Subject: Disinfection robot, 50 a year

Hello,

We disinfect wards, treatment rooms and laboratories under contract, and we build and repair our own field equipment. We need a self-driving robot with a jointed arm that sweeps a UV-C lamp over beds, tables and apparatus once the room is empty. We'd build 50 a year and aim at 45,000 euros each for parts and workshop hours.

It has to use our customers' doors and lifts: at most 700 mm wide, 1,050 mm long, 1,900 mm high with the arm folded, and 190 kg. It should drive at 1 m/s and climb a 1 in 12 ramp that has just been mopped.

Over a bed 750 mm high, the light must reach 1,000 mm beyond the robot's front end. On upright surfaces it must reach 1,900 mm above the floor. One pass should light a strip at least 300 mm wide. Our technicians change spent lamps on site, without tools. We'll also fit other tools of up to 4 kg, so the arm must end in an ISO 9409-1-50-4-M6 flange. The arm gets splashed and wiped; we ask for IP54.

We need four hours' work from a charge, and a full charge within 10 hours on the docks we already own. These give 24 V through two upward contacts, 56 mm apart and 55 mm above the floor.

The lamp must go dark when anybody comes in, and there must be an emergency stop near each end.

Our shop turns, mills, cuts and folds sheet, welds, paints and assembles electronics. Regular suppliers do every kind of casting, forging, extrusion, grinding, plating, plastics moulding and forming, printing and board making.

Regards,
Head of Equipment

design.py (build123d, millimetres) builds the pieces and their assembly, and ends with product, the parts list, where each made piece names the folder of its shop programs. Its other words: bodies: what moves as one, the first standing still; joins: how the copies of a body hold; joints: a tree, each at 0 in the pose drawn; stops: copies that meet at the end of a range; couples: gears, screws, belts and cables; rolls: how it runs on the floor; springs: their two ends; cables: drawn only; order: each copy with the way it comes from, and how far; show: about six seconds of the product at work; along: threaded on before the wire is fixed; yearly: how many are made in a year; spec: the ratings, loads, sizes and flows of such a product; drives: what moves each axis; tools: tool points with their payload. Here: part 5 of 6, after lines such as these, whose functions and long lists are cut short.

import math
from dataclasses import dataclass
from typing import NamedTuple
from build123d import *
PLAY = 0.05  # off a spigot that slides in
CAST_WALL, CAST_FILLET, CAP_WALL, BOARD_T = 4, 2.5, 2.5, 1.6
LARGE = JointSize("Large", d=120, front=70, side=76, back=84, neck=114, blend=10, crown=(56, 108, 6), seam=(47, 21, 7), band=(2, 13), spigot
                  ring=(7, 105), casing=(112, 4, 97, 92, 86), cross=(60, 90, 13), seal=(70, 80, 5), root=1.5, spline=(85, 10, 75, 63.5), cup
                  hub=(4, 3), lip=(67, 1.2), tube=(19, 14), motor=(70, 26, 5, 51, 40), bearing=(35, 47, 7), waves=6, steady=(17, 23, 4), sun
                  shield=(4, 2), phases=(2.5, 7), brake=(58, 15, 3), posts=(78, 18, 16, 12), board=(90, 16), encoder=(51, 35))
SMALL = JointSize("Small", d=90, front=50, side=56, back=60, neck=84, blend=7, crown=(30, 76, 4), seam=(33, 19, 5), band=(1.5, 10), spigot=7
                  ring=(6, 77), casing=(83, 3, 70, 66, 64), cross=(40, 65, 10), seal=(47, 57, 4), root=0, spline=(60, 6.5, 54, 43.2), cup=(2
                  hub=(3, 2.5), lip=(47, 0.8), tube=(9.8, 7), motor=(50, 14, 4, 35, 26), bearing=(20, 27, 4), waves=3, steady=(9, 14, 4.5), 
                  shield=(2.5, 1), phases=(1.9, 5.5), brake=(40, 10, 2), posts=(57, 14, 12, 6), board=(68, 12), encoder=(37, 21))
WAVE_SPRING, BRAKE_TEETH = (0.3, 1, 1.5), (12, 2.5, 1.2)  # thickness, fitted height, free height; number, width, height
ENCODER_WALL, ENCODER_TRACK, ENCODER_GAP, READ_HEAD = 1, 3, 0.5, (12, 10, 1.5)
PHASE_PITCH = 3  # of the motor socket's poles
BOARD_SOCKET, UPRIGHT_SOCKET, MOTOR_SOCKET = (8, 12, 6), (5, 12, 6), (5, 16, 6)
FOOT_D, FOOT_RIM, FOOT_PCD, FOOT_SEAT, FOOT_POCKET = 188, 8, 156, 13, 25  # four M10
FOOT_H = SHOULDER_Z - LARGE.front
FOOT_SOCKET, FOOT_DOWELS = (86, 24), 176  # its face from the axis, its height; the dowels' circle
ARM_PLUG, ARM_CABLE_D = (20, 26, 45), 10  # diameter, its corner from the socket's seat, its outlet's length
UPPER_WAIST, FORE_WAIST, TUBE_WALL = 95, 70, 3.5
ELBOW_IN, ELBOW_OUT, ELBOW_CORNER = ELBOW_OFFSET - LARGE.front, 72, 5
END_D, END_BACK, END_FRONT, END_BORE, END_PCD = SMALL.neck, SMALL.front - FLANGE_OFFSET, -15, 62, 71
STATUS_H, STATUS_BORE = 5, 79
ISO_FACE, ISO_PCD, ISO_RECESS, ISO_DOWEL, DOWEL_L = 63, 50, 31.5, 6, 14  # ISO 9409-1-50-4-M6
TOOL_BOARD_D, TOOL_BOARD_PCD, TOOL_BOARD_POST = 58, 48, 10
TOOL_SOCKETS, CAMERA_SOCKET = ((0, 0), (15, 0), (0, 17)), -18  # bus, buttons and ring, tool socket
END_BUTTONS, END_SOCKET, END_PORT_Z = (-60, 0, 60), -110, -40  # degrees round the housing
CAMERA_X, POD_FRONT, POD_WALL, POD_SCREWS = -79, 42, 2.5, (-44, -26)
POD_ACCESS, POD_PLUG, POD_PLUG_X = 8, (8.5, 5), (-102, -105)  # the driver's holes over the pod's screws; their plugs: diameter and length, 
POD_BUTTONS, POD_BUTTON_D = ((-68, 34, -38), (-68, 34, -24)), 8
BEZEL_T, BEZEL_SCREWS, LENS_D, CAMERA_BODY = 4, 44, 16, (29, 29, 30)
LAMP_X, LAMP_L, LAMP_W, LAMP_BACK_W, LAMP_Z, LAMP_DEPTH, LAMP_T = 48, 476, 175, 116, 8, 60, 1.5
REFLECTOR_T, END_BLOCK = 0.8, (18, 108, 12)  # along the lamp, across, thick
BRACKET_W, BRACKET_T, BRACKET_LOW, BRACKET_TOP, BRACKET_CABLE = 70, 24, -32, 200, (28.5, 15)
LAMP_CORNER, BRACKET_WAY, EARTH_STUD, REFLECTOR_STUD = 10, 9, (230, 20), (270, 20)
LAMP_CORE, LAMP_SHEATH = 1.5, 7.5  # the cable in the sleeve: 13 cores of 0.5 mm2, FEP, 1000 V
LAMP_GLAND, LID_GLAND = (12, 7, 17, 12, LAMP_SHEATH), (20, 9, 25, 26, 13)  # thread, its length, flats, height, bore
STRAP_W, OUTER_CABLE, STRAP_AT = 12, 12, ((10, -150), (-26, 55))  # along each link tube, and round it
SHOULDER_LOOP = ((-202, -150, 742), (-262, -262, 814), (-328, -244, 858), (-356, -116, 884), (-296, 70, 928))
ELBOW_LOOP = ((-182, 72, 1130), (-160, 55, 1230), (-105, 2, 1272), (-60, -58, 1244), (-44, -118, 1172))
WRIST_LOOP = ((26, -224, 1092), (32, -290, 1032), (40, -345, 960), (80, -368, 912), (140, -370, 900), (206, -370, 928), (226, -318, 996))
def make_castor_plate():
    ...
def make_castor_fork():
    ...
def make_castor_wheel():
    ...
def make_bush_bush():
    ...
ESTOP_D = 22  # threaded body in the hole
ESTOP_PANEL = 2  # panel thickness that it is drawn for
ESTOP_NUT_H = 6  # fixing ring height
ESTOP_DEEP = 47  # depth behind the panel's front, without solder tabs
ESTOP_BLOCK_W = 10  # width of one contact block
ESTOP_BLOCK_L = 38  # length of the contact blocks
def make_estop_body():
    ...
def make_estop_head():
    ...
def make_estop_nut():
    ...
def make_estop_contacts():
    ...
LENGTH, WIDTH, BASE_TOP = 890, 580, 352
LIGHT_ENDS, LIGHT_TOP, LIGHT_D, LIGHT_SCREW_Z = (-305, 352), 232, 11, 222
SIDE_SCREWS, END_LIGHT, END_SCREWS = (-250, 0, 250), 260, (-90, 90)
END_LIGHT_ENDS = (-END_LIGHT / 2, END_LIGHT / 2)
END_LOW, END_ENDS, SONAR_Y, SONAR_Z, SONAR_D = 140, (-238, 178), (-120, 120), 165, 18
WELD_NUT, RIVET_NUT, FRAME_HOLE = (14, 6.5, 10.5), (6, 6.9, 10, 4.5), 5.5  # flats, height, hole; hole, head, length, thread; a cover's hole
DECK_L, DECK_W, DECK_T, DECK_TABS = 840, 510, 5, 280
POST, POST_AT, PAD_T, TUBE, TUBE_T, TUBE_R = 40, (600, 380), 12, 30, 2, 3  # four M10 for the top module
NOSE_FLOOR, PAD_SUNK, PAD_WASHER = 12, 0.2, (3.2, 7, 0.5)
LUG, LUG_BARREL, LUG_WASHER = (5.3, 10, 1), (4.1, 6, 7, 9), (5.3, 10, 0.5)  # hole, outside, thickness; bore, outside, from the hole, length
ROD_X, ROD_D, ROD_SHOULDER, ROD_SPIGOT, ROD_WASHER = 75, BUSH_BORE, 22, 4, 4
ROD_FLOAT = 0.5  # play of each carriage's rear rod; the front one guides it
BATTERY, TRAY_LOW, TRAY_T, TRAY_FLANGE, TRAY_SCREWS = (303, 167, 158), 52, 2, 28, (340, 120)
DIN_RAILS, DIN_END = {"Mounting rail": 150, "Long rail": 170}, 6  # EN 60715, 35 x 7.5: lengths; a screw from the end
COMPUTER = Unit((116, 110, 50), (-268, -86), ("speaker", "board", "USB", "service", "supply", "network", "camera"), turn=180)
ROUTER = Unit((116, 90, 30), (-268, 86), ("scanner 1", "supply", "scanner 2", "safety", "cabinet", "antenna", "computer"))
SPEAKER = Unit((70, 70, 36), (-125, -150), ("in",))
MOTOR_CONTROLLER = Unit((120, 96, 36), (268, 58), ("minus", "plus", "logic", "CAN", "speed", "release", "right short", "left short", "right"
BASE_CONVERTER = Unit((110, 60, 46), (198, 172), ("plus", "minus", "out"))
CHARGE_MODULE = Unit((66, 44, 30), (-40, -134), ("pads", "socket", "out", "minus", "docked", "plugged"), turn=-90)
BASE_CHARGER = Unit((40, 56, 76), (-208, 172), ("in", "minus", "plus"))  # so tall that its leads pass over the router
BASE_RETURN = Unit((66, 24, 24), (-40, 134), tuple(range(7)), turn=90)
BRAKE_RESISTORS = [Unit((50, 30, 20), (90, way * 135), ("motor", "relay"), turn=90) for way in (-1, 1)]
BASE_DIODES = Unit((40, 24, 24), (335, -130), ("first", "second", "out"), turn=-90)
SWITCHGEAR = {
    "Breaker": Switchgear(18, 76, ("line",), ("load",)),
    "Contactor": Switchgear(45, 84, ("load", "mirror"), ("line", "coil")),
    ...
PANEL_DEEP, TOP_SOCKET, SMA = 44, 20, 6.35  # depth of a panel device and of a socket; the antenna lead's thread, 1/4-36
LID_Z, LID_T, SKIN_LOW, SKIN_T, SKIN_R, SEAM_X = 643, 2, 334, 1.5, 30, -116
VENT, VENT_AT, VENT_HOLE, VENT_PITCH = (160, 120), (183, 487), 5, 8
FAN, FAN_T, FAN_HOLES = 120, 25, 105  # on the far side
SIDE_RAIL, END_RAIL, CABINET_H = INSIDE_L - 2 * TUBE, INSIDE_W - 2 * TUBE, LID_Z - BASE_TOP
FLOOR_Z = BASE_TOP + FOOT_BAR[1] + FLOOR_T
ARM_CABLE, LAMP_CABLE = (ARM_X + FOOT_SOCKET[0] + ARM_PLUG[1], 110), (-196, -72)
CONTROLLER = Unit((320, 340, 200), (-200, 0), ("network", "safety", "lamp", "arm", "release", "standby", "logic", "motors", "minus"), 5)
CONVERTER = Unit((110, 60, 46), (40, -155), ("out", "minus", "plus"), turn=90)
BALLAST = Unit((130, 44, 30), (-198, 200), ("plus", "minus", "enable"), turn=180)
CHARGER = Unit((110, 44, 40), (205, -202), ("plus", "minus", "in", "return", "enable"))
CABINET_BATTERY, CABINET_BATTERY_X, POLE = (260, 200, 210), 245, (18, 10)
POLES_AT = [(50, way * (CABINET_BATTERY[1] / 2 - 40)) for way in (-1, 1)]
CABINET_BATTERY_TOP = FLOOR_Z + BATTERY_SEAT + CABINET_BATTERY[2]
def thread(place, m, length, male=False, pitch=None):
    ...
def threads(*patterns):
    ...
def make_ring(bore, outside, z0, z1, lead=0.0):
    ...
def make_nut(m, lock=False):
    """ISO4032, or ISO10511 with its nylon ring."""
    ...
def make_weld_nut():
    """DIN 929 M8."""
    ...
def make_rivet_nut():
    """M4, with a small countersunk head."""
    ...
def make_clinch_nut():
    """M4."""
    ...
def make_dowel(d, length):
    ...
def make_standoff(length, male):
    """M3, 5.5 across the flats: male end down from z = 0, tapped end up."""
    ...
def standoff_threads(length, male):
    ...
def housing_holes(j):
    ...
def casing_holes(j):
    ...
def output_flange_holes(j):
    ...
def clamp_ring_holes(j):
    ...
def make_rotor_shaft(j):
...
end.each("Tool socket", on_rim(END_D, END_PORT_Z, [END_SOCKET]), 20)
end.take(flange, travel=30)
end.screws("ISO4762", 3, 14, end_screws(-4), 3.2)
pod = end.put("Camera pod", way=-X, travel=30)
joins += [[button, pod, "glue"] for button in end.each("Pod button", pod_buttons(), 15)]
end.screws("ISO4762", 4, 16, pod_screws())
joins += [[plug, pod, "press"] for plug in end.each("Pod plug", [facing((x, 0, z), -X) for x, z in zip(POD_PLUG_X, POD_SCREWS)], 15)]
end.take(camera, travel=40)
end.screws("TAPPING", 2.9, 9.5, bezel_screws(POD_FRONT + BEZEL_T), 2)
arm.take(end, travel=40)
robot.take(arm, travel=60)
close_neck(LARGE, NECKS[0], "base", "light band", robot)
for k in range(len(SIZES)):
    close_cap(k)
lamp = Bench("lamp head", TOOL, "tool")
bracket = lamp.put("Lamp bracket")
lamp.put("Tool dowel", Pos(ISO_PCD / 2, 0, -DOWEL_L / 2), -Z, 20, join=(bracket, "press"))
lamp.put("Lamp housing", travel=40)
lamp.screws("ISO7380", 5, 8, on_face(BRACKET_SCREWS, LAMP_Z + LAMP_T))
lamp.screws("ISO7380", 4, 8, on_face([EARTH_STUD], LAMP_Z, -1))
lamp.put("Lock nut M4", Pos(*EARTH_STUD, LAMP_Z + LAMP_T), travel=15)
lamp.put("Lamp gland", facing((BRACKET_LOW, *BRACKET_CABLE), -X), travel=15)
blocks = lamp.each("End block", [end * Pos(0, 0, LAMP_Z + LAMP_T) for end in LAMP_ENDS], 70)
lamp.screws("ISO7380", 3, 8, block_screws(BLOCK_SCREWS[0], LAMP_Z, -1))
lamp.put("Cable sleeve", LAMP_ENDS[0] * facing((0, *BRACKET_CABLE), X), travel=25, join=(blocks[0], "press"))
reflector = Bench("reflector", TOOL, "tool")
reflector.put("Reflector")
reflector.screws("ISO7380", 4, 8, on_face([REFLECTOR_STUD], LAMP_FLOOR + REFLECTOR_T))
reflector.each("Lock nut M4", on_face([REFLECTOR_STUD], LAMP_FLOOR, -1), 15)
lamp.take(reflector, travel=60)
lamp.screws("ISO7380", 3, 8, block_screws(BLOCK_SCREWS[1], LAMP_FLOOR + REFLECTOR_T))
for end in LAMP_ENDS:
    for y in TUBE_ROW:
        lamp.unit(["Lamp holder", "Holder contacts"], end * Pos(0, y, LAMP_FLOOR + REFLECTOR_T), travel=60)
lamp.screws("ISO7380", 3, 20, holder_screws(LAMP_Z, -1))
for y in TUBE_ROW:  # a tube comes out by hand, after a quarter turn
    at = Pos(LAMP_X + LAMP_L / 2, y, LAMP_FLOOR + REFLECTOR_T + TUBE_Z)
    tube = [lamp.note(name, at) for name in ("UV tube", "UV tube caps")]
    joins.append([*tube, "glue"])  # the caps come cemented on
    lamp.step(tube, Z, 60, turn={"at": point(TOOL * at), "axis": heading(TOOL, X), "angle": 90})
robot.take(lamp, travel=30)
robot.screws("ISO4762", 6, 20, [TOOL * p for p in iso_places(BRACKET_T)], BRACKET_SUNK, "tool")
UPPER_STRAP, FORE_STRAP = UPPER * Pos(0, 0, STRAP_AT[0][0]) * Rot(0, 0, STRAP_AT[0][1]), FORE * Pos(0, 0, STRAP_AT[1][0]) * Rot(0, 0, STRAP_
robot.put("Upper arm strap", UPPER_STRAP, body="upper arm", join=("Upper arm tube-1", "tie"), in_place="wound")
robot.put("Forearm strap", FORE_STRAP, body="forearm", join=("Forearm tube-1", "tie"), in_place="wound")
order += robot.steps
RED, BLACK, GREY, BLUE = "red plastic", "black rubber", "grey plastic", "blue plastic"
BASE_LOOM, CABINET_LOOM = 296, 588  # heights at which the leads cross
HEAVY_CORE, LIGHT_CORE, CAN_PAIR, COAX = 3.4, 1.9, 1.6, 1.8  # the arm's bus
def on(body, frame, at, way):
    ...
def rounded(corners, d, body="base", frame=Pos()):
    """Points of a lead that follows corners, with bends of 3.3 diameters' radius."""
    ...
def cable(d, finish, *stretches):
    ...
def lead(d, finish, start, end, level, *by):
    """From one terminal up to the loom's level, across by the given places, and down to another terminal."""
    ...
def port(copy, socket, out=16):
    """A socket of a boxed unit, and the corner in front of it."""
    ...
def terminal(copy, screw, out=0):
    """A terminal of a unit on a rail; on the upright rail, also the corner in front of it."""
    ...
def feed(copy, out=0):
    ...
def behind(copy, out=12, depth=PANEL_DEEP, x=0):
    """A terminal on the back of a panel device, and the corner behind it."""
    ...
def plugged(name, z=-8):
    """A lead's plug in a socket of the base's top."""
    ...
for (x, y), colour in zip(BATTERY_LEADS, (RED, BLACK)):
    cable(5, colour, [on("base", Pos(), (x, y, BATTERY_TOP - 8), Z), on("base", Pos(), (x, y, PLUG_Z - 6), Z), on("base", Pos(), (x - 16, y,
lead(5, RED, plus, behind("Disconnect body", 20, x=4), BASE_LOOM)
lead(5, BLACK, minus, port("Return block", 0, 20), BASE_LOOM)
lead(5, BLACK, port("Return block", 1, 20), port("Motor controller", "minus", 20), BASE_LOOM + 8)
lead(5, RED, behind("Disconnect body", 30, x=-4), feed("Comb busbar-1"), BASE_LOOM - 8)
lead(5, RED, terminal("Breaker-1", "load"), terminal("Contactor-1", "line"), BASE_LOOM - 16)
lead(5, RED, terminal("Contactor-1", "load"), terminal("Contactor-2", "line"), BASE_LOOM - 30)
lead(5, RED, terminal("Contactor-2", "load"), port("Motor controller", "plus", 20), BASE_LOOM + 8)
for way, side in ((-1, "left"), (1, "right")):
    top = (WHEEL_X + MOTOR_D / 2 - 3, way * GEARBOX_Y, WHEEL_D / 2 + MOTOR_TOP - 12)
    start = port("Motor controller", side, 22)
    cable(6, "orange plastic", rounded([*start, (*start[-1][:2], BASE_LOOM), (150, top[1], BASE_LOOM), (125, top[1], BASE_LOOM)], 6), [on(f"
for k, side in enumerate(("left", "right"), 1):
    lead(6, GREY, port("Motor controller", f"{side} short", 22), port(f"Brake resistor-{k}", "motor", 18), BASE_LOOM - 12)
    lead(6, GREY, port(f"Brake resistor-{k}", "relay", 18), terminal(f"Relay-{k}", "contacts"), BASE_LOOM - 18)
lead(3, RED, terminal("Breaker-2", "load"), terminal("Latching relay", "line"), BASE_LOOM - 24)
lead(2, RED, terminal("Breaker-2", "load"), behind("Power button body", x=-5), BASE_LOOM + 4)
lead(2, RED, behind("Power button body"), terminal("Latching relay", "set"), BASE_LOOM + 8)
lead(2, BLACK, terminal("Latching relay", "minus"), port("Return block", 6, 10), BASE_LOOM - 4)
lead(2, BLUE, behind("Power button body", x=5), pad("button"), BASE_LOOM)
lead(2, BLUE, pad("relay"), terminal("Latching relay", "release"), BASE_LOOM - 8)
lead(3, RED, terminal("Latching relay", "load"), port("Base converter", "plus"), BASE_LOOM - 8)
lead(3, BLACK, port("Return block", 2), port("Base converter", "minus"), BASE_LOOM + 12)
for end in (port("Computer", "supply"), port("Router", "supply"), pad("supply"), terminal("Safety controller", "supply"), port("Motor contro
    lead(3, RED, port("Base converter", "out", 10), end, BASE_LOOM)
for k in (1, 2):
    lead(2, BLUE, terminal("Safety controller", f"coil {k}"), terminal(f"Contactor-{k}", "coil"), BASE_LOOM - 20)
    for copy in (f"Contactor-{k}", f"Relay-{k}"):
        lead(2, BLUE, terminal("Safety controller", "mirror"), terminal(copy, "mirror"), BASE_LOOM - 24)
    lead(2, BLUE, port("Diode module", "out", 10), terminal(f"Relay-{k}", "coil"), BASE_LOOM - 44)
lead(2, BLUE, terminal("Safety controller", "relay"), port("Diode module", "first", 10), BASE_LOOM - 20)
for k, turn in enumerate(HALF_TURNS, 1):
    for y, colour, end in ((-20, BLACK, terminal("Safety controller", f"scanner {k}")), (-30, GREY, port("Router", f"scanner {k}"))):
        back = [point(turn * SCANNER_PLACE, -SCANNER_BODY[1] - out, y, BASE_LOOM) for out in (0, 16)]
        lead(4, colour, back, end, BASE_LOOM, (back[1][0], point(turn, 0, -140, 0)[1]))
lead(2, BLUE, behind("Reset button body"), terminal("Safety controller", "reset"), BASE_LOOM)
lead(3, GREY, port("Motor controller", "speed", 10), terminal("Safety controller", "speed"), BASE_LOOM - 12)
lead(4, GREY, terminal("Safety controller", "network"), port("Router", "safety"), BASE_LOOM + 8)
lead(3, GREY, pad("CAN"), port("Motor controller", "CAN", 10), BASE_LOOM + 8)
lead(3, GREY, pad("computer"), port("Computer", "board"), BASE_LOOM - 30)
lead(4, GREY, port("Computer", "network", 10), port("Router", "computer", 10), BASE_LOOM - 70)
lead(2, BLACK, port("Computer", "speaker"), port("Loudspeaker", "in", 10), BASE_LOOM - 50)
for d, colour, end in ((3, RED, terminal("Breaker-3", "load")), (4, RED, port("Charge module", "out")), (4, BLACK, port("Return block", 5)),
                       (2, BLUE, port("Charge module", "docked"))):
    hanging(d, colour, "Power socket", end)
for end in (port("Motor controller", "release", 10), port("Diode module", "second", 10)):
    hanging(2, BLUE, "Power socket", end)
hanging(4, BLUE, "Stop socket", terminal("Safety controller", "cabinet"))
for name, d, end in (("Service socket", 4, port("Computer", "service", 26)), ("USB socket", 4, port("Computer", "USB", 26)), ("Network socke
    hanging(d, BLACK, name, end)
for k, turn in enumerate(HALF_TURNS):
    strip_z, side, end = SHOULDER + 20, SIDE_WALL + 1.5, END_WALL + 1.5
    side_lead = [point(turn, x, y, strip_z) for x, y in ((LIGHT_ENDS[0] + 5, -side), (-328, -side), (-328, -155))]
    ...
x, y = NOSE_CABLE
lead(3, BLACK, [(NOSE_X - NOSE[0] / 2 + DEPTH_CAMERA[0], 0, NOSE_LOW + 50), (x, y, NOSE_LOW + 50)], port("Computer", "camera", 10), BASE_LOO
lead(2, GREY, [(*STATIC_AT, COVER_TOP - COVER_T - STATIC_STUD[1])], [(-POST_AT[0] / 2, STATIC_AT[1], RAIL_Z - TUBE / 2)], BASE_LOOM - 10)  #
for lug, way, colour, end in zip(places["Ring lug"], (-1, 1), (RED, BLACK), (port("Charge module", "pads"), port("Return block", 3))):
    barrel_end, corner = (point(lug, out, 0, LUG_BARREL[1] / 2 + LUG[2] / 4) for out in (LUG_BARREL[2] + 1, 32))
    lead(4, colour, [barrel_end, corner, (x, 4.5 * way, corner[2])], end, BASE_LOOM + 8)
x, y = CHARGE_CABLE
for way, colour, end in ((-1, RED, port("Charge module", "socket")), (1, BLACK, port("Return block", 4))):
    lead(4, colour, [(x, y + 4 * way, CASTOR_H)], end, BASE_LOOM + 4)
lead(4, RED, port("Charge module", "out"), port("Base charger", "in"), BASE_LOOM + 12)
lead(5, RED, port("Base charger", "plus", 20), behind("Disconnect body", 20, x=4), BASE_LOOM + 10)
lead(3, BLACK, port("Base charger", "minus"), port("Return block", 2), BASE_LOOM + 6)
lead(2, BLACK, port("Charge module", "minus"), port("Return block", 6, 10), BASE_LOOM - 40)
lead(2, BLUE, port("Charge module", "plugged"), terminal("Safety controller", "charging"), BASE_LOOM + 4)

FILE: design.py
# ---------------------------------------------------------------- cabinet: supply
POLES = [[(CABINET_BATTERY_X + x, y, CABINET_BATTERY_TOP + POLE[1])] for x, y in POLES_AT]
HIGH, NEAR_SIDE, FAR_SIDE = CABINET_LOOM + 22, (100, -130), ((385, 125), (100, 125))  # over the battery, and round it
lead(5, RED, POLES[0], behind("Main switch body", 18, x=-4), HIGH)
lead(5, RED, behind("Main switch body", 18, x=4), feed("Comb busbar-2", 18), CABINET_LOOM - 32, (383, -90))
lead(5, BLACK, POLES[1], port("Return block-2", 6, 14), HIGH)
lead(5, BLACK, port("Return block-2", 0, 14), port("Arm controller", "minus", 22), CABINET_LOOM, FAR_SIDE[1])
lead(5, RED, terminal("Breaker-5", "load", 20), terminal("Contactor-3", "line"), CABINET_LOOM, NEAR_SIDE)
lead(5, RED, terminal("Contactor-3", "load"), terminal("Contactor-4", "line"), FLOOR_Z + 105)
lead(5, RED, terminal("Contactor-4", "load"), port("Arm controller", "motors", 32), FLOOR_Z + 130, (-10, -202))
lead(3, RED, terminal("Breaker-8", "load", 12), terminal("Standby relay", "line"), CABINET_LOOM + 4, NEAR_SIDE)
lead(3, RED, terminal("Standby relay", "load"), port("Arm controller", "logic"), FLOOR_Z + 140, (-10, -186))
lead(2, BLUE, plugged("Power socket"), terminal("Standby relay", "coil"), FLOOR_Z + 150, NEAR_SIDE)
lead(2, BLUE, plugged("Power socket"), port("Arm controller", "standby"), FLOOR_Z + 150, (-10, -186))
lead(3, RED, terminal("Breaker-7", "load", 15), port("Cabinet converter", "plus"), CABINET_LOOM - 4)
lead(3, BLACK, port("Return block-2", 1), port("Cabinet converter", "minus"), CABINET_LOOM - 12, FAR_SIDE[1])
FAN_LEAD = [(VENT_AT[0] - FAN / 2 - out, WIDTH / 2 - 20, VENT_AT[1] + 40) for out in (0, 30)]
for end in (port("Diode module-2", "first", 10), terminal("Network switch", "supply", 12), FAN_LEAD):
    lead(2, RED, port("Cabinet converter", "out"), end, CABINET_LOOM + 8)
lead(3, RED, plugged("Power socket"), port("Diode module-2", "second"), FLOOR_Z + 170, NEAR_SIDE, FAR_SIDE[1])
lead(3, RED, port("Diode module-2", "out"), terminal("Safety relay", "supply"), FLOOR_Z + 135)
lead(4, RED, plugged("Power socket"), port("Charger", "in"), FLOOR_Z + 80)
lead(4, BLACK, plugged("Power socket"), port("Charger", "return"), FLOOR_Z + 86)
lead(3, BLACK, plugged("Power socket"), port("Return block-2", 4), FLOOR_Z + 180, NEAR_SIDE, FAR_SIDE[1])
lead(2, BLUE, plugged("Power socket"), port("Charger", "enable"), FLOOR_Z + 70)
lead(3, RED, port("Charger", "plus"), POLES[0], HIGH - 4)
lead(3, BLACK, port("Charger", "minus"), port("Return block-2", 2), CABINET_LOOM)

# ---------------------------------------------------------------- cabinet: lamps
lead(3, RED, terminal("Breaker-6", "load", 18), terminal("Lamp relay-1", "line"), CABINET_LOOM + 8, NEAR_SIDE)
lead(3, RED, terminal("Lamp relay-1", "load"), terminal("Lamp relay-2", "line"), FLOOR_Z + 100)
lead(3, RED, terminal("Lamp relay-2", "load"), port("Ballast", "plus"), FLOOR_Z + 130, (0, 238))
lead(3, BLACK, port("Return block-2", 3), port("Ballast", "minus"), FLOOR_Z + 140, (0, 238))
lead(2, BLUE, port("Arm controller", "lamp"), port("Ballast", "enable"), CABINET_LOOM + 6)

# ---------------------------------------------------------------- cabinet: safety and signals
for k in (1, 2):
    for output, watch, copy in ((f"coil {k}", "mirror", f"Contactor-{k + 2}"), (f"lamp {k}", "lamp mirror", f"Lamp relay-{k}")):
        lead(2, BLUE, terminal("Safety relay", output), terminal(copy, "coil"), FLOOR_Z + 120 + 4 * k)
        lead(2, BLUE, terminal("Safety relay", watch), terminal(copy, "mirror"), FLOOR_Z + 120 + 4 * k)
for k, x in enumerate((-ESTOP_BLOCK_W / 2, ESTOP_BLOCK_W / 2), 1):
    lead(3, BLUE, [point(places["Stop button contacts"][0], x, ESTOP_BLOCK_L / 2 - 5, -ESTOP_DEEP)], terminal("Safety relay", f"stop {k}"), CABINET_LOOM)
for copy, screw in (("Rear stop body", "rear stop"), ("Presence sensor body-1", "sensor 2")):
    lead(2, BLUE, behind(copy), terminal("Safety relay", screw), CABINET_LOOM + 4, *FAR_SIDE)
for copy, screw in (("Key switch body", "key"), ("Start button body", "start"), ("Presence sensor body-2", "sensor 1")):
    lead(2, BLUE, behind(copy), terminal("Safety relay", screw), CABINET_LOOM + 8)
lead(2, BLUE, behind("Arm release body"), port("Arm controller", "release"), CABINET_LOOM, (385, -112))
lead(2, BLUE, behind("Wheel release body"), terminal("Safety relay", "release"), CABINET_LOOM, *FAR_SIDE)
lead(2, BLUE, terminal("Safety relay", "wheels"), plugged("Power socket"), FLOOR_Z + 166, NEAR_SIDE)
lead(3, BLUE, terminal("Safety relay", "arm"), port("Arm controller", "safety"), CABINET_LOOM - 8)
lead(4, BLUE, plugged("Stop socket"), terminal("Safety relay", "base"), FLOOR_Z + 160, NEAR_SIDE)
lead(4, GREY, terminal("Network switch", "arm", 16), port("Arm controller", "network"), CABINET_LOOM)
lead(4, GREY, plugged("Network socket"), terminal("Network switch", "base", 16), CABINET_LOOM, (183, -130))
lead(4, BLACK, plugged("Service socket"), behind("Service socket-2", 16, TOP_SOCKET), FLOOR_Z + 90)
lead(4, BLACK, plugged("USB socket"), behind("USB socket-2", 16, TOP_SOCKET), CABINET_LOOM + 4, (215, -130))
lead(3, BLACK, plugged("Antenna socket", 11), behind("Antenna", 0, 13), CABINET_LOOM + 6)

# ---------------------------------------------------------------- arm: the bus runs through every joint's tube
GLAND_Z = LID_Z + FOOT_SOCKET[1]  # the arm's cable is drawn in two lengths, which meet in the angle gland
lead(ARM_CABLE_D, BLACK, port("Arm controller", "arm", 36), [(*ARM_CABLE, GLAND_Z)], CABINET_LOOM - 4)
cable(ARM_CABLE_D, BLACK, rounded([(*ARM_CABLE, GLAND_Z), (ARM_CABLE[0], ARM_PLUG[2], GLAND_Z)], ARM_CABLE_D))


class Core(NamedTuple):
    """A core of the bus, and its place across a neck."""

    d: float
    finish: str
    x: float
    y: float


def bus(d):
    """Plus, minus and the CAN pair in a row, and the coaxial cable beside them."""
    y = (d + CAN_PAIR) / 2 + 0.1
    return Core(d, RED, 0, y), Core(d, BLACK, 0, -y), Core(CAN_PAIR, BLUE, 0, 0), Core(COAX, GREY, -2, 0)


def plug_z(j, core):
    """The bus goes into its sockets; the coaxial cable passes over them."""
    return j.board_z - BOARD_T - (BOARD_SOCKET[2] + 1.2 if core.d == COAX else BOARD_SOCKET[2] / 2)


def through_tube(k, core):
    """From the output flange through the tube to the inner bus socket, or to the coupler."""
    j, z = SIZES[k], plug_z(SIZES[k], core)
    side, end = (j.tube[1] / 2 - COAX, socket_x(j) + 1) if core.d == COAX else (0.4 * j.tube[1] - 3.2, 1 - socket_x(j))
    inside = rounded([(side, core.y, j.rear_z), (side, core.y, z), (end, core.y, z)], core.d, CASES[k], HOUSINGS[k])
    return [*(on(OUTPUTS[k], NECKS[k], (core.x, core.y, depth), -Z) for depth in (0, j.cup_z - j.front)), *inside]


def to_outlet(k, core):
    """From the outer bus socket, or from the coupler, round the board's edge and the casing, into the outlet."""
    j, z = SIZES[k], plug_z(SIZES[k], core)
    x = j.casing[4] / 2 + 1 + core.d / 2 - core.x
    return rounded([(socket_x(j) + 1, core.y, z), (x, core.y, z), (x, core.y, core.x), (x + 3.3 * core.d + 1, core.y, core.x)], core.d, CASES[k], HOUSINGS[k])


def backward(stretch):
    return [[body, at, [-v for v in way]] for body, at, way in stretch[::-1]]


TOOL_PLUG, POD_WAY, CAMERA_BACK = END_FRONT - 3 - TOOL_BOARD_POST - BOARD_T - 3, sum(POD_SCREWS) / 2, POD_FRONT - CAMERA_BODY[2]

for core in bus(HEAVY_CORE):
    d, finish, x, y = core
    cable(d, finish, rounded([(FOOT_SOCKET[0], -y, FOOT_SOCKET[1] + x), (x, -y, FOOT_SOCKET[1] + x), (x, -y, FOOT_H - 20)], d, "base", FOOT), through_tube(0, core))
    cable(d, finish, to_outlet(0, core), through_tube(1, core))
    cable(d, finish, to_outlet(1, core), backward(to_outlet(2, core)))
    cable(d, finish, backward(through_tube(2, core)), rounded([(x, y, -ELBOW_IN + 15), (x, y, -x), (ELBOW_OUT, y, -x)], 10, "forearm", ELBOW), backward(to_outlet(3, core)))
for core in bus(LIGHT_CORE):
    d, finish, x, y = core
    for k in (3, 4):
        cable(d, finish, backward(through_tube(k, core)), backward(to_outlet(k + 1, core)))
    last = [(x, y, POD_WAY + x), (CAMERA_X - 4, y, POD_WAY + x), (CAMERA_X - 4, y, CAMERA_BACK)] if d == COAX else [(x, y, TOOL_PLUG)]
    cable(d, finish, backward(through_tube(5, core)), rounded([(x, y, END_BACK + SMALL.grip), *last], d, "tool", TOOL))
for j, at, body in zip(SIZES, HOUSINGS, CASES):
    x = lead_place(j)[0]
    for k, hole in enumerate(phase_places(j)):
        pole = x, (k - 2) * PHASE_PITCH
        cable(j.phases[0], RED, [on(body, at, spot, -Z) for spot in ((*hole, j.stack_z - j.motor[2]), (*hole, j.brake_z), (*pole, j.board_z + MOTOR_SOCKET[2]), (*pole, j.board_z + 3))])
    coil, pole = [point(Rot(0, 0, 22), r, 0, j.post_z - 1.5) for r in (j.brake[0] / 2, x + 1.5)], (x, 1.5 * PHASE_PITCH)
    cable(1.2, BLUE, [on(body, at, coil[0], Vector(coil[1]) - Vector(coil[0])), on(body, at, (x + 1, coil[1][1], j.post_z - 5.5), -Z), on(body, at, (*pole, j.board_z + 3), -Z)])

# ---------------------------------------------------------------- end module and lamp head
cable(2.5, BLACK, rounded([(CAMERA_X, 0, CAMERA_BACK), (CAMERA_X, 0, POD_WAY + 1), (-END_BORE / 2 - 3, 0, POD_WAY + 1)], 2.5, "tool", TOOL), [on("tool", TOOL, (CAMERA_SOCKET - 1, 0, TOOL_PLUG), X)])
for k, (x, y, z) in enumerate(POD_BUTTONS):  # to the camera's trigger inputs
    cable(1.2, BLUE, rounded([(x, y - 9, z), (x, 6 + 3 * k, z), (x, 6 + 3 * k, CAMERA_BACK)], 1.2, "tool", TOOL))
for angle in (*END_BUTTONS, END_SOCKET):
    x, y = TOOL_SOCKETS[2 if angle == END_SOCKET else 1]
    cable(1.2, BLUE, rounded([point(Rot(0, 0, angle), END_D / 2 - 11, 0, END_PORT_Z - 1), (x, angle / 20 * (angle != END_SOCKET) - y, END_PORT_Z - 1), (x, angle / 20 * (angle != END_SOCKET) - y, TOOL_PLUG)], 1.2, "tool", TOOL))
x = TOOL_BOARD_D / 2 + 1
cable(1, RED, rounded([(STATUS_BORE / 2 - 1, 0, END_FRONT + 1.5), (x, 0, END_FRONT + 1.5), (x, 0, TOOL_PLUG - 2), (x - 6, 4, TOOL_PLUG - 7), (TOOL_SOCKETS[1][0], 4, TOOL_PLUG - 7), (TOOL_SOCKETS[1][0], 4, TOOL_PLUG)], 1, "tool", TOOL))
near, wires = LAMP_ENDS[0].position.X + END_BLOCK[0], BRACKET_CABLE[1]
cable(LAMP_SHEATH, BLACK, rounded([(BRACKET_LOW - 3, *BRACKET_CABLE), (near + 20, *BRACKET_CABLE)], LAMP_SHEATH, "tool", TOOL))
(x, y), z = EARTH_STUD, LAMP_Z + LAMP_T + 1
cable(LAMP_CORE, "green plastic", rounded([(near + 20, *BRACKET_CABLE), (x - 40, *BRACKET_CABLE), (x - 4, y, z)], LAMP_CORE, "tool", TOOL))
cable(LAMP_CORE, "green plastic", rounded([(x + 4, y, z), (REFLECTOR_STUD[0] - 4, REFLECTOR_STUD[1], LAMP_FLOOR - 1)], LAMP_CORE, "tool", TOOL))
for peg in holder_pegs(LAMP_FLOOR + REFLECTOR_T + 5):
    for way in (-1, 1):
        x, y, z = peg.position + Y * way
        turn = [(near + 60, BRACKET_CABLE[0], wires), (near + (60 if x < near + 20 else 140), y, wires)]
        cable(LAMP_CORE, "white plastic", rounded([(near + 20, BRACKET_CABLE[0], wires), *turn, (x, y, wires), (x, y, z)], LAMP_CORE, "tool", TOOL))


def slack(body, before, spots, after):
    """A free loop of the lamp cable: at each place it heads from the one before to the one after."""
    row = [Vector(p) for p in (before[1], *spots, after[1])]
    return [[body, list(p), list(((p - a).normalized() + (b - p).normalized()).normalized())] for a, p, b in zip(row, row[1:], row[2:])]


def strap_eye(body, strap, waist):
    return [on(body, strap, (waist / 2 + OUTER_CABLE / 2 + 4, 0, way * STRAP_W / 2), Z) for way in (-1, 1)]


x, y = BALLAST.at[0] + BALLAST.size[0] / 2, BALLAST.at[1]
inside = rounded([(x, y, FLOOR_Z + 15), (x + 42, y, FLOOR_Z + 15), (x + 42, y, CABINET_LOOM - 8), (*LAMP_CABLE, CABINET_LOOM - 8), (*LAMP_CABLE, LID_Z + LID_T + LID_GLAND[3])], OUTER_CABLE)
upper, fore = strap_eye("upper arm", UPPER_STRAP, UPPER_WAIST), strap_eye("forearm", FORE_STRAP, FORE_WAIST)
bracket = [on("tool", TOOL, (BRACKET_LOW + depth, *BRACKET_CABLE), X) for depth in (-LAMP_GLAND[3], -3)]
cable(OUTER_CABLE, BLACK, inside, slack("shoulder", inside[-1], SHOULDER_LOOP, upper[0]), upper, slack("upper arm", upper[1], ELBOW_LOOP, fore[0]), fore, slack("wrist 1", fore[1], WRIST_LOOP, bracket[0]), bracket)

# ================================================================ pieces
ARM_GREY, ARM_LIGHT, SHELL, CABINET = "#5f5a55 paint", "#d9d6d0 paint", "#756a5e plastic", "#76685a paint"
STEEL, ALLOY, CAST, SHEET, FRAME = "mild steel S235", "aluminium 6061-T6", "aluminium A356", "aluminium 5052-H32", "black paint"

pieces = {name: {"bought": size} for name, size in fasteners.items()}


def made(name, material, finish, holes=(), folder=None, **more):
    pieces[name] = {"folder": (folder or name).lower().replace(" ", "_"), "material": material, "finish": finish, **more}
    if threads(*holes):
        pieces[name]["threads"] = threads(*holes)


def bought(name, what, material, finish, grams, screwed=(), **more):
    pieces[name] = {"bought": what, "material": material, "finish": finish, "grams": grams, **({"threads": screwed} if screwed else {}), **more}


for j, gear, motor, brake, grams in ((LARGE, "25, 100 to 1, 140 N m average, 204 N m peak", "1.8 N m, 0.13 N m/A", "2 N m", (210, 84, 126, 173, 127, 260, 113, 153, 190, 19, 11, 15, 2, 6)),
                                     (SMALL, "17, 100 to 1, 51 N m average, 70 N m peak", "0.42 N m, 0.095 N m/A", "0.4 N m", (75, 30, 45, 93, 67, 69, 45, 49, 62, 8, 6, 3, 1, 3))):
    n, weight = j.name, iter(grams)
    made(f"{n} housing", CAST, ARM_GREY, housing_holes(j))
    made(f"{n} cap", "PA12", ARM_GREY)
    made(f"{n} gasket", "foam", "#cfccc6 plastic")  # closed-cell EPDM
    made(f"{n} band", "rubber EPDM", "#55514d plastic")
    made(f"{n} light band", "rubber EPDM", "#cfccc6 plastic", folder=f"{n} band")
    made(f"{n} casing", ALLOY, "aluminium", casing_holes(j))
    made(f"{n} bearing ring", ALLOY, "aluminium")
    made(f"{n} output flange", "aluminium 7075-T6", "aluminium", output_flange_holes(j))
    made(f"{n} output shaft", "aluminium 7075-T6", "aluminium")
    made(f"{n} clamp ring", "steel C45", "blackened steel", clamp_ring_holes(j))
    made(f"{n} rotor shaft", "steel C45", "bright steel")
    made(f"{n} end shield", ALLOY, "aluminium")
    made(f"{n} bearing retainer", "stainless steel 304", "stainless steel")
    made(f"{n} driver board", "FR4", "green")
    for part in ("circular spline", "flexspline", "wave generator"):
        bought(f"{n} {part}", f"strain wave reducer, high-torque cup set with hollow wave generator, size {gear}", "alloy steel", "bright steel", next(weight))
    for part in ("outer", "inner"):
        bought(f"{n} output bearing {part}", "crossed roller bearing {} x {} x {}".format(*j.cross), "bearing steel", "ground steel", next(weight))
    for part, material, finish in (("stator", "laminated silicon steel", "steel"), ("windings", "copper, potted", "copper"), ("rotor", "steel ring with neodymium magnets", "nickel")):
        bought(f"{n} {part}", f"frameless torque motor {j.motor[0]} x {j.motor[1]}, bore {j.motor[4]}, {motor}, 48 V", material, finish, next(weight))
    for part, finish in (("brake", "blackened steel"), ("brake disc", "brass"), ("brake hub", "bright steel")):
        bought(f"{n} {part}", f"hollow spring-applied brake {brake}, 48 V, {j.brake[0]} x {j.brake[1]}, with splined hub", "steel", finish, next(weight))
    for kind, size in (("rotor", j.bearing), ("steady", j.steady)):
        each = next(weight)
        for part in ("inner", "outer"):
            bought(f"{n} {kind} bearing {part}", "thin section ball bearing {} x {} x {}, sealed".format(*size), "bearing steel", "ground steel", each)
    bought(f"{n} lip seal", "shaft seal {} x {} x {}, NBR".format(*j.seal), "rubber NBR", "black rubber", next(weight))
    bought(f"{n} wave spring", f"wave spring washer for a {j.bearing[1]} mm bearing, {WAVE_SPRING[0]} thick, {j.waves} waves", "spring steel", "blackened steel", j.bearing[1] / 100, flexible=True)
    bought(f"{n} lead sleeve", f"silicone sleeve, bore {j.m - 0.8:g}", "silicone rubber", "white plastic", 0.1)
    bought(f"{n} cable bush", f"cable bush {j.tube[1]} in {j.cup[2]}", "pa6", "white plastic", 1)
    bought(f"{n} cable guide", f"split, flared snap bush {j.tube[1] - 1} in {j.board[1]}", "pa6", "white plastic", 0.4)
    bought(f"{n} motor encoder", f"axial magnetic encoder ring {j.encoder[0]} on a steel cup with a hub, bore {j.shaft[1] - 2 * ENCODER_WALL}, incremental", "steel", "dark grey plastic", j.encoder[0] // 3)
    bought(f"{n} output encoder", f"axial magnetic encoder ring {j.encoder[1]} on a shouldered hub, bore {j.steady[0]}, absolute, two tracks", "steel", "dark grey plastic", j.encoder[1] // 5)
    bought(f"Standoff {j.posts[1]} long end", f"hexagon standoff M3 x {j.posts[1]}, male end {j.posts[2]}", "brass", "nickel", j.posts[1] / 5, standoff_threads(*j.posts[1:3]))
    for kind, (d, length, *_) in (("key pin", j.key), ("gear dowel", j.dowels)):
        pieces[f"{n} {kind}"] = {"bought": f"ISO2338 {d}x{length}"}
for length in (LARGE.posts[3], SMALL.posts[3], TOOL_BOARD_POST):
    bought(f"Standoff {length}", f"hexagon standoff M3 x {length}, male end 6", "brass", "nickel", length / 5, standoff_threads(length, 6))
bought("Encoder read head", "dual magnetic encoder read head: incremental, and absolute with a non-volatile turn counter, 3.3 V, SPI", "pbt", "black plastic", 1)
bought("Bus socket", "keyed board socket, 2 x 30 A and 2 signal poles", "pa6", "white plastic", 2)
bought("Camera socket", "keyed board socket, 2 poles, 3 A", "pa6", "white plastic", 1)
bought("Motor socket", "keyed upright board socket, 5 poles, 25 A", "pa6", "black plastic", 1)
bought("Upright socket", "keyed upright board socket, 6 poles, 15 A", "pa6", "black plastic", 0.5)
bought("Upright bus socket", "keyed upright board socket, 2 x 15 A and 2 signal poles", "pa6", "black plastic", 0.5)
bought("Upright tool socket", "keyed upright board socket, 4 poles, 15 A", "pa6", "black plastic", 0.5)

made("Foot", CAST, "#b9b8b4 paint", foot_holes())
made("Elbow", CAST, "#b9b5ae paint")
made("Upper arm tube", ALLOY, ARM_GREY, link_tube_holes(LARGE, UPPER_TUBE))
made("Forearm tube", ALLOY, "#8b857e paint", link_tube_holes(SMALL, FORE_TUBE))
made("End housing", ALLOY, ARM_LIGHT, end_housing_holes())
made("Status ring", "acrylic", "#9fe0c0 plastic")
made("Tool flange", ALLOY, "aluminium", tool_flange_holes())
made("Tool board", "FR4", "green")
made("Camera pod", "PA12", ARM_LIGHT)
made("Camera bezel", "PA12", ARM_LIGHT)
bought("Foot gland", "angle cable gland M16, for 6 to 10 mm", "pa6", "black plastic", 14, [thread(Pos(), 16, 9, male=True)])
bought("Foot socket", "sealed circular socket M17, 2 x 30 A, one pair and one coaxial contact", "brass", "nickel", 25, [thread(Pos(), 16, 9, male=True), thread(Pos(0, 0, 12), 17, 8, True, 1)])
bought("Arm plug", "sealed angled circular plug M17, 2 x 30 A, one pair and one coaxial contact", "zinc", "black paint", 55, [thread(Pos(0, 0, 12), 17, 8, pitch=1)])
bought("Foot seal", "bead of silicone sealant", "silicone rubber", "grey rubber", 2)
bought("Status LEDs", "flexible LED ring 24 V 1 W, self-adhesive", "pet", "white plastic", 2)
bought("Wrist button", "sealed push button M8, 24 V", "pa6", "grey plastic", 2, [thread(Pos(), 8, 11, male=True)])
bought("Pod button", "sealed push button 8 mm, 24 V", "pa6", "grey plastic", 1.5)
bought("Pod plug", f"silicone blanking plug for a hole of {POD_ACCESS}", "silicone", "#d9d6d0 plastic", 0.3)
bought("Tool socket", "circular socket M8, 8 poles, 24 V", "brass", "nickel", 5, [thread(Pos(), 8, 11, male=True)])
bought("Wrist camera", "colour camera 5 megapixel with lens and ring light, 29 x 29, 24 V, GMSL2 coaxial link", "aluminium", "black plastic", 55, threads(*camera_holes()))
for name in ("Upper arm strap", "Forearm strap"):
    bought(name, f"rubber hook-and-loop cable guide strap with an eye, for the {name[:-6].lower()}", "silicone rubber", "white plastic", 12)

made("Lamp bracket", ALLOY, "aluminium", bracket_holes())
made("Lamp housing", SHEET, "#ece6da paint")
made("Reflector", "aluminium 1050-H14", "polished aluminium")
made("End block", ALLOY, "aluminium", end_block_holes())
LAMP_HOLDER, UV_TUBE = "twist-lock lamp holder G13, 500 V 2 A", "germicidal UV-C tube T8 25 W, 437 mm, G13"
bought("Lamp holder", LAMP_HOLDER, "ceramic", "#f3e3c3 plastic", 44, threads(*holder_holes()))
bought("Holder contacts", LAMP_HOLDER, "phosphor bronze", "bronze", 1, flexible=True)
bought("UV tube", UV_TUBE, "glass", "clear", 60)
bought("UV tube caps", UV_TUBE, "ceramic", "#f3e3c3 plastic", 15)
for name, what, (m, stem, *_), grams in (("Lamp gland", "conduit gland M12 x 1.5 with strain relief, for a 12 mm sleeve and a cable of 6 to 8 mm", LAMP_GLAND, 6), ("Lid gland", "cable gland M20 x 1.5, for 7 to 13 mm", LID_GLAND, 13)):
    bought(name, what, "pa6", "black plastic", grams, [thread(Pos(), m, stem, male=True)])
bought("Cable sleeve", f"silicone sleeve, bore {BRACKET_WAY - 1}", "silicone rubber", "white plastic", 0.4)
for name in ("Tool dowel", "Foot dowel"):
    pieces[name] = {"bought": f"ISO2338 {ISO_DOWEL}x{DOWEL_L}"}

for name, holes in (("Deck", deck_holes()), ("Base post", ()), ("Module pad", pad_holes()), ("Base side rail", ()), ("Base end rail", ()), ("Side plate", side_plate_holes()),
                    ("End plate", end_plate_holes()), ("Scanner shelf", ()), ("Switch plate", ()), ("Button plate", ()), ("Socket plate", ()), ("Cabinet side rail", ()),
                    ("Cabinet end rail", ()), ("Corner post", ()), ("Seam post", ()), ("Foot bar", ()), ("Front arm bar", arm_bar_holes()), ("Rear arm bar", arm_bar_holes())):
    made(name, STEEL, FRAME, holes)
for name in ("Top cover", "Side skirt", "End cover"):
    made(name, "ABS", SHELL)
for name in ("Side diffuser", "End diffuser"):
    made(name, "acrylic", "#7f7bff plastic")
made("Corner cover", "PA12", "#38332f paint")
made("Nose", "PA12", "#5a554f paint")
made("Charging pad", "copper", "nickel")
made("Pad pillar", "brass CW617N", "nickel", pillar_holes())
bought("Ring lug", "crimp ring lug M5 for 4 to 6 mm2, tinned", "copper", "zinc steel", 2)
made("Carriage", ALLOY, "black paint")
for name in ("Guide rod", "Floating rod"):
    made(name, "steel C45", "blackened steel", guide_rod_holes())
made("Wheel spring", "spring steel", "steel")
made("Wheel hub", ALLOY, "#3a3836 paint")
made("Tyre", "TPU", "#8d8d8d plastic")
made("Battery tray", "stainless steel 304", "stainless steel")
made("Battery lid", "stainless steel 304", "stainless steel")
made("Interface board", "FR4", "green")
made("Floor", SHEET, "aluminium", floor_holes())
made("Battery strap", STEEL, "zinc steel")
made("Battery stop", STEEL, "zinc steel")
made("Service panel", STEEL, "zinc steel", service_panel_holes())
made("Arm plate", ALLOY, "aluminium", arm_plate_holes())
made("Front skin", SHEET, CABINET)
made("Rear skin", SHEET, CABINET)
made("Seam tongue", SHEET, FRAME)
made("Service plate", SHEET, CABINET)
made("Lid", "stainless steel 304", "polished stainless steel")
made("Stop collar", "PA12", "#f2dc3a paint")

for part, material, finish, grams in (("plate", "steel", "blackened steel", 304), ("fork", "steel", "blackened steel", 430), ("wheel", "rubber", "#4a4744 plastic", 358)):
    bought(f"Castor {part}", "swivel castor, top plate 100 x 85, 125 x 37 polyurethane, 200 kg", material, finish, grams)
GEARMOTOR = "brushless servo gearmotor 24 V 200 W, bevel gearbox 16 to 1, 9 N m, with encoder and brake"
bought("Gearmotor case", GEARMOTOR, "aluminium", "black paint", 2900, threads(*gearmotor_holes()))
bought("Gearmotor shaft", GEARMOTOR, "steel", "bright steel", 300, threads(*axle_holes()))
bought("Guide bush", "sintered bronze bush 12 x 18 x 20", "sintered bronze", "bronze", 19)
bought("Washer M8", "thick hardened washer 8.4 x 16 x 4", "alloy steel", "blackened steel", 4.6)
bought("Large washer", "large washer 6.4 x 24 x 2", "steel", "zinc steel", 6)
bought("Base battery", "lithium-ion battery 24 V 40 Ah with protection circuit, thermistor and 50 A fuse", "abs", "#2a5fb0 plastic", 9000)
bought("Cabinet battery", "lithium iron phosphate battery 48 V 30 Ah with protection circuit, thermistor and 40 A fuse", "abs", "black plastic", 15000)
bought("Battery plug", "two-pole battery plug pair 50 A", "pc", "#5872d0 plastic", 60)
bought("Pole boot", "insulating boot for a battery terminal", "rubber", "black rubber", 3)
bought("Lead grommet", "rubber grommet 6 in 11", "rubber", "grey rubber", 1)
bought("Deck grommet", "rubber grommet 13 in 18", "rubber", "black rubber", 2)
bought("Battery pad", "foam strip 150 x 20 x 6, self-adhesive", "foam", "black", 2)
for name, length in DIN_RAILS.items():
    bought(name, f"top-hat rail 35 x 7.5, {length} long", "steel", "zinc steel", length // 3)
bought("Depth camera", "stereo depth camera, USB, 90 x 25 x 25", "aluminium", "dark grey plastic", 72, threads(*depth_camera_holes()))
bought("Scanner body", "safety laser scanner 270 degrees, 24 V 8 W, with Ethernet", "aluminium", "#f0c400 paint", 1000, threads(*scanner_holes()))
bought("Scanner window", "safety laser scanner 270 degrees, 24 V 8 W, with Ethernet", "pc", "black plastic", 200)
bought("Ultrasonic sensor", "ultrasonic distance sensor M18, 24 V", "pbt", "dark grey plastic", 12, [thread(Pos(), SONAR_D, 16, male=True, pitch=1)])
bought("Sensor nut", "fixing ring M18 x 1", "pa6", "black plastic", 2, [thread(Pos(), SONAR_D, 5, pitch=1)])
bought("Side LED strip", "LED strip 24 V 9 W, self-adhesive", "pet", "white plastic", 20)
bought("End LED strip", "LED strip 24 V 4 W, self-adhesive", "pet", "white plastic", 8)
bought("Fan", "axial fan 120 x 120 x 25, 24 V 4 W, 135 m3/h", "pbt", "black plastic", 160)
bought("Filter mat", "filter mat G3, 6 mm", "felt", "black", 8)
for name, what, finish, grams in (("Computer", "fanless computer 24 V 30 W", "aluminium", 900), ("Router", "dual-band router 24 V 7 W", "white plastic", 250), ("Loudspeaker", "boxed loudspeaker 4 ohm 5 W", "black plastic", 200),
                                  ("Motor controller", "two-channel brushless motor controller 24 V, 2 x 30 A, CAN, with brake release input", "black paint", 500), ("Base converter", "DC converter 24 V to regulated 24 V, 150 W", "zinc steel", 550),
                                  ("Cabinet converter", "DC converter 48 V to 24 V, 100 W", "zinc steel", 500), ("Ballast", "electronic ballast 48 V DC for three 25 W UV-C tubes, with enable input", "white paint", 300),
                                  ("Arm controller", "robot arm controller 48 V DC, 30 A out, with separate logic supply, safety inputs and camera input", "dark grey paint", 14000), ("Charging socket", "two-pole charging socket 80 A", "#7a4a30 plastic", 90),
                                  ("Charge module", "twin ideal diode module 60 V, with a 25 A fuse in each input, an input-present signal and a break contact for the second input", "aluminium", 120), ("Charger", "isolated battery charger 24 V DC to 58 V, 200 W, with fuse and enable input", "black paint", 420),
                                  ("Base charger", "step-up battery charger 24 V DC to 29.4 V, 240 W, with a 15 A fuse in input and output", "aluminium", 350),
                                  ("Breaker", "DC circuit breaker 60 V, up to 32 A, with push-in line terminal", "white plastic", 120), ("Contactor", "DC contactor 60 V 40 A, 24 V coil, with mirror contact", "grey plastic", 350),
                                  ("Relay", "force-guided relay, two NC poles of 16 A and a mirror contact, 24 V coil", "grey plastic", 110), ("Safety controller", "safety controller 24 V, with speed monitor and Ethernet", "#f0c400 plastic", 300),
                                  ("Latching relay", "latching relay 24 V, 16 A, with set and release coil", "grey plastic", 90), ("Lamp relay", "force-guided relay 60 V DC 6 A, 24 V coil", "grey plastic", 90),
                                  ("Brake resistor", "aluminium-housed braking resistor, 3 x 0.5 ohm, 50 W", "aluminium", 90), ("Diode module", "redundancy module 24 V, two diodes of 5 A", "grey plastic", 40),
                                  ("Standby relay", "on-delay timer relay, NC contact 60 V DC 6 A, 24 V coil", "grey plastic", 90),
                                  ("Comb busbar", "insulated plug-in comb busbar, 4 pins, 63 A, with feed terminal", "grey plastic", 40), ("Return block", "distribution block, 7 ways, 80 A", "blue plastic", 90),
                                  ("Safety relay", "programmable two-channel safety relay 24 V, with separate delayed outputs and monitored start", "#f0c400 plastic", 380), ("Network switch", "network switch 24 V, 5 ports", "dark grey plastic", 250)):
    bought(name, what, "steel" if grams > 400 else "pa6", finish, grams)
BARREL = [thread(Pos(), 22, 13, male=True, pitch=1.5)]
for name, what, collar, head in (("Disconnect", "rotary battery disconnect 22 mm, 24 V 50 A", "black plastic", "red plastic"),
                                 ("Main switch", "rotary battery disconnect 22 mm, 48 V 50 A", "black plastic", "red plastic"), ("Key switch", "key switch 22 mm, 24 V", "black plastic", "nickel"),
                                 ("Reset button", "push button 22 mm, 24 V, yellow", "chrome", "yellow plastic"), ("Power button", "push button 22 mm, 24 V, blue, 2 NO", "chrome", "blue plastic"),
                                 ("Presence sensor", "infrared presence sensor 22 mm, 24 V, 180 degrees", "black plastic", "white plastic"),
                                 ("Rear stop", "low emergency stop button 22 mm, 40 mm head, twist release, 2 NC", "#f2dc3a plastic", "red plastic"),
                                 ("Start button", "push button 22 mm, 24 V, white", "chrome", "white plastic"), ("Arm release", "push button 22 mm, 24 V, black", "chrome", "black plastic"),
                                 ("Wheel release", "flush push button 22 mm, 24 V, black, spring return, 2 NO", "chrome", "black plastic")):
    bought(f"{name} body", what, "pa6", collar, 40, BARREL)
    bought(f"{name} head", what, "pa6", head, 12)
for name, what in (("Power", "6 poles, 10 A"), ("Stop", "10 poles, 1 A"), ("Service", "HDMI"), ("Network", "RJ45"), ("USB", "USB 3"), ("Antenna", "RP-SMA")):
    bought(f"{name} socket", f"D-series chassis socket, {what}", "zinc", "black paint", 30, threads(*chassis_socket_holes()))
bought("Static pad", "self-adhesive earthing pad 40 x 40, with a stud", "abs", "black plastic", 4)
bought("Antenna", "flat dual-band antenna with M22 stud and RP-SMA lead", "abs", "black plastic", 60, BARREL)
for part, finish, grams, screwed in (("body", "#f2dc3a plastic", 14, [thread(Pos(0, 0, -0.5), ESTOP_D, 12.5, True, 1.5)]), ("head", "red plastic", 14, ()),
                                     ("nut", "grey plastic", 4, [thread(Pos(0, 0, -ESTOP_PANEL), ESTOP_D, ESTOP_NUT_H, pitch=1.5)]), ("contacts", "grey plastic", 28, ())):
    bought(f"Stop button {part}", "emergency stop button 22 mm, 40 mm head, twist release, 2 NC", "pa6", finish, grams, screwed)
bought("Panel nut", "fixing ring M22 x 1.5", "pa6", "black plastic", 2, [thread(Pos(), 22, 5, pitch=1.5)])
bought("Weld nut", "hexagon weld nut DIN 929 M8", "mild steel", FRAME, 6, [thread(Pos(0, 0, WELD_NUT[1]), 8, WELD_NUT[1] + 0.9)])
bought("Rivet nut", "blind rivet nut M4, small countersunk head, sheet 0.5-3, steel", "zinc steel", "zinc steel", 1.1, [thread(Pos(0, 0, RIVET_NUT[3] - RIVET_NUT[2]), 4, RIVET_NUT[3])])
for name, size in (("Nut M4", "ISO4032 M4"), ("Lock nut M3", "ISO10511 M3"), ("Lock nut M4", "ISO10511 M4"), ("Lock nut M5", "ISO7040 M5"),
                   ("Clinch nut", "CLINCH M4"), ("Washer M3", "ISO7089 M3"), ("Washer M10", "ISO7089 M10"), ("Spring washer M5", "DIN137 M5")):
    pieces[name] = {"bought": size}


def copies(name, piece):
    return [at * piece for at in places[name]]


if __name__ == "__main__":
    assembly = Compound(children=[
        *copies("Deck", make_deck()),  # Deck
        *copies("Weld nut", make_weld_nut()),  # Weld nut
        *copies("Base post", make_tube(POST, BASE_POST)),  # Base post
        *copies("Module pad", make_module_pad()),  # Module pad
        *copies("Base side rail", make_base_side_rail()),  # Base side rail
        *copies("Base end rail", make_tube(TUBE, POST_AT[1] - POST)),  # Base end rail
        *copies("Side plate", make_side_plate()),  # Side plate
        *copies("End plate", make_end_plate()),  # End plate
        *copies("Scanner shelf", make_scanner_shelf()),  # Scanner shelf
        *copies("Switch plate", make_corner_plate([0])),  # Switch plate
        *copies("Button plate", make_corner_plate(BUTTON_ROW)),  # Button plate
        *copies("Rivet nut", make_rivet_nut()),  # Rivet nut
        *copies("Castor plate", make_castor_plate()),  # Castor plate
        *copies("Castor fork", make_castor_fork()),  # Castor fork
        *copies("Castor wheel", make_castor_wheel()),  # Castor wheel
        *copies("Wheel hub", make_wheel_hub()),  # Wheel hub
        *copies("Tyre", make_tyre()),  # Tyre
        *copies("Carriage", make_carriage()),  # Carriage
        *copies("Guide bush", make_bush_bush()),  # Guide bush
        *copies("Gearmotor case", make_gearmotor_case()),  # Gearmotor case
        *copies("Gearmotor shaft", make_gearmotor_shaft()),  # Gearmotor shaft
        *copies("Large washer", make_ring(6.4, 24, 0, 2)),  # Large washer
        *copies("Guide rod", make_guide_rod(PLAY)),  # Guide rod
        *copies("Floating rod", make_guide_rod(ROD_FLOAT)),  # Floating rod
        *copies("Washer M8", make_ring(8.4, 16, 0, ROD_WASHER)),  # Washer M8
        *copies("Wheel spring", make_wheel_spring()),  # Wheel spring
        *copies("Nose", make_nose()),  # Nose
        *copies("Depth camera", make_depth_camera()),  # Depth camera
        *copies("Charging pad", make_charging_pad()),  # Charging pad
        *copies("Pad pillar", make_pad_pillar()),  # Pad pillar
        *copies("Ring lug", make_ring_lug()),  # Ring lug
        *copies("Spring washer M5", make_ring(*LUG_WASHER[:2], 0, LUG_WASHER[2])),  # Spring washer M5
        *copies("Washer M3", make_ring(*PAD_WASHER[:2], 0, PAD_WASHER[2])),  # Washer M3
        *copies("Deck grommet", make_grommet(18, DECK_T, 13)),  # Deck grommet
        *copies("Charging socket", make_charging_socket()),  # Charging socket
        *copies("Long rail", make_din_rail("Long rail")),  # Long rail
        *copies("Mounting rail", make_din_rail("Mounting rail")),  # Mounting rail
        *copies("Contactor", make_rail_unit(SWITCHGEAR["Contactor"])),  # Contactor
        *copies("Latching relay", make_rail_unit(SWITCHGEAR["Latching relay"])),  # Latching relay
        *copies("Relay", make_rail_unit(SWITCHGEAR["Relay"])),  # Relay
        *copies("Breaker", make_rail_unit(SWITCHGEAR["Breaker"], lever=True)),  # Breaker
        *copies("Comb busbar", make_busbar()),  # Comb busbar
        *copies("Safety controller", make_rail_unit(SWITCHGEAR["Safety controller"])),  # Safety controller
        *copies("Diode module", make_unit(BASE_DIODES)),  # Diode module
        *copies("Brake resistor", make_unit(BRAKE_RESISTORS[0])),  # Brake resistor
        *copies("Motor controller", make_unit(MOTOR_CONTROLLER, "fins")),  # Motor controller
        *copies("Base converter", make_unit(BASE_CONVERTER, "holes")),  # Base converter
        *copies("Computer", make_unit(COMPUTER, "fins")),  # Computer
        *copies("Router", make_unit(ROUTER)),  # Router
        *copies("Loudspeaker", make_unit(SPEAKER, "cone")),  # Loudspeaker
        *copies("Charge module", make_unit(CHARGE_MODULE, "fins")),  # Charge module
        *copies("Base charger", make_unit(BASE_CHARGER, "fins")),  # Base charger
        *copies("Return block", make_unit(BASE_RETURN)),  # Return block
        *copies("Standoff 10", make_standoff(TOOL_BOARD_POST, 6)),  # Standoff 10
        *copies("Interface board", make_interface_board()),  # Interface board
        *copies("Battery tray", make_battery_tray()),  # Battery tray
        *copies("Battery pad", make_battery_pad()),  # Battery pad
        *copies("Base battery", make_battery(BATTERY, well=(60, 0))),  # Base battery
        *copies("Battery lid", make_battery_lid()),  # Battery lid
        *copies("Lead grommet", make_grommet(11, TRAY_T, 6)),  # Lead grommet
        *copies("Battery plug", make_battery_plug()),  # Battery plug
        *copies("Lock nut M3", make_nut(3, lock=True)),  # Lock nut M3
        *copies("Scanner body", make_scanner_body()),  # Scanner body
        *copies("Scanner window", make_scanner_window()),  # Scanner window
        *copies("Corner cover", make_corner_cover()),  # Corner cover
        *copies("Disconnect body", make_panel_body(4)),  # Disconnect body
        *copies("Disconnect head", make_panel_head("knob", 4)),  # Disconnect head
        *copies("Panel nut", make_panel_nut()),  # Panel nut
        *copies("Reset button body", make_panel_body(4)),  # Reset button body
        *copies("Reset button head", make_panel_head("flat", 4)),  # Reset button head
        *copies("Power button body", make_panel_body(4)),  # Power button body
        *copies("Power button head", make_panel_head("flat", 4)),  # Power button head
        *copies("Side skirt", make_side_skirt()),  # Side skirt
        *copies("Side LED strip", make_led_strip(LIGHT_ENDS)),  # Side LED strip
        *copies("Side diffuser", make_diffuser(LIGHT_ENDS, SIDE_SCREWS)),  # Side diffuser
        *copies("End cover", make_end_cover()),  # End cover
        *copies("Ultrasonic sensor", make_sonar()),  # Ultrasonic sensor
        *copies("Sensor nut", make_panel_nut(SONAR_D)),  # Sensor nut
        *copies("End LED strip", make_led_strip(END_LIGHT_ENDS)),  # End LED strip
        *copies("End diffuser", make_diffuser(END_LIGHT_ENDS, END_SCREWS)),  # End diffuser
        *copies("Socket plate", make_socket_plate()),  # Socket plate
        *copies("Power socket", make_chassis_socket("Power")),  # Power socket
        *copies("Stop socket", make_chassis_socket("Stop")),  # Stop socket
        *copies("Service socket", make_chassis_socket("Service")),  # Service socket
        *copies("Network socket", make_chassis_socket("Network")),  # Network socket
        *copies("USB socket", make_chassis_socket("USB")),  # USB socket
        *copies("Antenna socket", make_chassis_socket("Antenna")),  # Antenna socket
        *copies("Top cover", make_top_cover()),  # Top cover
        *copies("Static pad", make_static_pad()),  # Static pad
        *copies("Cabinet side rail", make_drilled_tube(SIDE_RAIL, side_rail_holes())),  # Cabinet side rail
        *copies("Foot bar", make_foot_bar()),  # Foot bar
        *copies("Corner post", make_tube(TUBE, CABINET_H)),  # Corner post
        *copies("Seam post", make_drilled_tube(CABINET_H - 2 * TUBE, seam_post_holes())),  # Seam post
        *copies("Cabinet end rail", make_drilled_tube(END_RAIL, end_rail_holes())),  # Cabinet end rail
        *copies("Front arm bar", make_arm_bar(END_RAIL - 2 * TUBE)),  # Front arm bar
        *copies("Rear arm bar", make_arm_bar(END_RAIL - 2 * SKIN_T)),  # Rear arm bar
        *copies("Floor", make_floor()),  # Floor
        *copies("Washer M10", make_ring(10.5, 20, 0, 2)),  # Washer M10
        *copies("Antenna", make_antenna()),  # Antenna
        *copies("Arm controller", make_unit(CONTROLLER)),  # Arm controller
        *copies("Cabinet converter", make_unit(CONVERTER, "holes")),  # Cabinet converter
        *copies("Charger", make_unit(CHARGER, "fins")),  # Charger
        *copies("Ballast", make_unit(BALLAST)),  # Ballast
        *copies("Standby relay", make_rail_unit(SWITCHGEAR["Standby relay"])),  # Standby relay
        *copies("Safety relay", make_rail_unit(SWITCHGEAR["Safety relay"])),  # Safety relay
        *copies("Lamp relay", make_rail_unit(SWITCHGEAR["Lamp relay"])),  # Lamp relay
        *copies("Service panel", make_service_panel()),  # Service panel
        *copies("Network switch", make_rail_unit(SWITCHGEAR["Network switch"])),  # Network switch
        *copies("Cabinet battery", make_battery(CABINET_BATTERY)),  # Cabinet battery
        *copies("Battery strap", make_battery_strap()),  # Battery strap
        *copies("Battery stop", make_battery_stop()),  # Battery stop
        *copies("Lock nut M5", make_nut(5, lock=True)),  # Lock nut M5
        *copies("Pole boot", make_pole_boot()),  # Pole boot
        *copies("Arm plate", make_arm_plate()),  # Arm plate
        *copies("Foot dowel", make_dowel(ISO_DOWEL, DOWEL_L)),  # Foot dowel
        *copies("Rear skin", make_skin(1)),  # Rear skin
        *copies("Clinch nut", make_clinch_nut()),  # Clinch nut
        *copies("Filter mat", make_filter_mat()),  # Filter mat
        *copies("Fan", make_fan()),  # Fan
        *copies("Nut M4", make_nut(4)),  # Nut M4
        *copies("Service plate", make_service_plate()),  # Service plate
        *copies("Main switch body", make_panel_body(4)),  # Main switch body
        *copies("Main switch head", make_panel_head("knob", 4)),  # Main switch head
        *copies("Key switch body", make_panel_body(4)),  # Key switch body
        *copies("Key switch head", make_panel_head("key", 4)),  # Key switch head
        *copies("Rear stop body", make_panel_body(4)),  # Rear stop body
        *copies("Rear stop head", make_panel_head("mushroom", 4)),  # Rear stop head
        *copies("Start button body", make_panel_body(4)),  # Start button body
        *copies("Start button head", make_panel_head("flat", 4)),  # Start button head
        *copies("Arm release body", make_panel_body(4)),  # Arm release body
        *copies("Arm release head", make_panel_head("flat", 4)),  # Arm release head
        *copies("Wheel release body", make_panel_body(4)),  # Wheel release body
        *copies("Wheel release head", make_panel_head("flat", 4)),  # Wheel release head
        *copies("Front skin", make_skin(-1)),  # Front skin
        *copies("Seam tongue", make_seam_tongue()),  # Seam tongue
        *copies("Presence sensor body", make_panel_body(4)),  # Presence sensor body
        *copies("Presence sensor head", make_panel_head("flat", 4)),  # Presence sensor head
        *copies("Stop collar", make_stop_collar()),  # Stop collar
        *copies("Stop button body", make_estop_body()),  # Stop button body
        *copies("Stop button head", make_estop_head()),  # Stop button head
        *copies("Stop button nut", make_estop_nut()),  # Stop button nut
        *copies("Stop button contacts", make_estop_contacts()),  # Stop button contacts
        *copies("Lid", make_lid()),  # Lid
        *copies("Lid gland", make_gland(*LID_GLAND)),  # Lid gland
        *copies("Foot", make_foot()),  # Foot
        *copies("Foot gland", make_elbow_gland()),  # Foot gland
        *copies("Foot socket", make_foot_socket()),  # Foot socket
        *copies("Arm plug", make_arm_plug()),  # Arm plug
        *copies("Foot seal", make_ring(FOOT_D, FOOT_D + 2, 0, LID_T)),  # Foot seal
        *copies("Large rotor shaft", make_rotor_shaft(LARGE)),  # Large rotor shaft
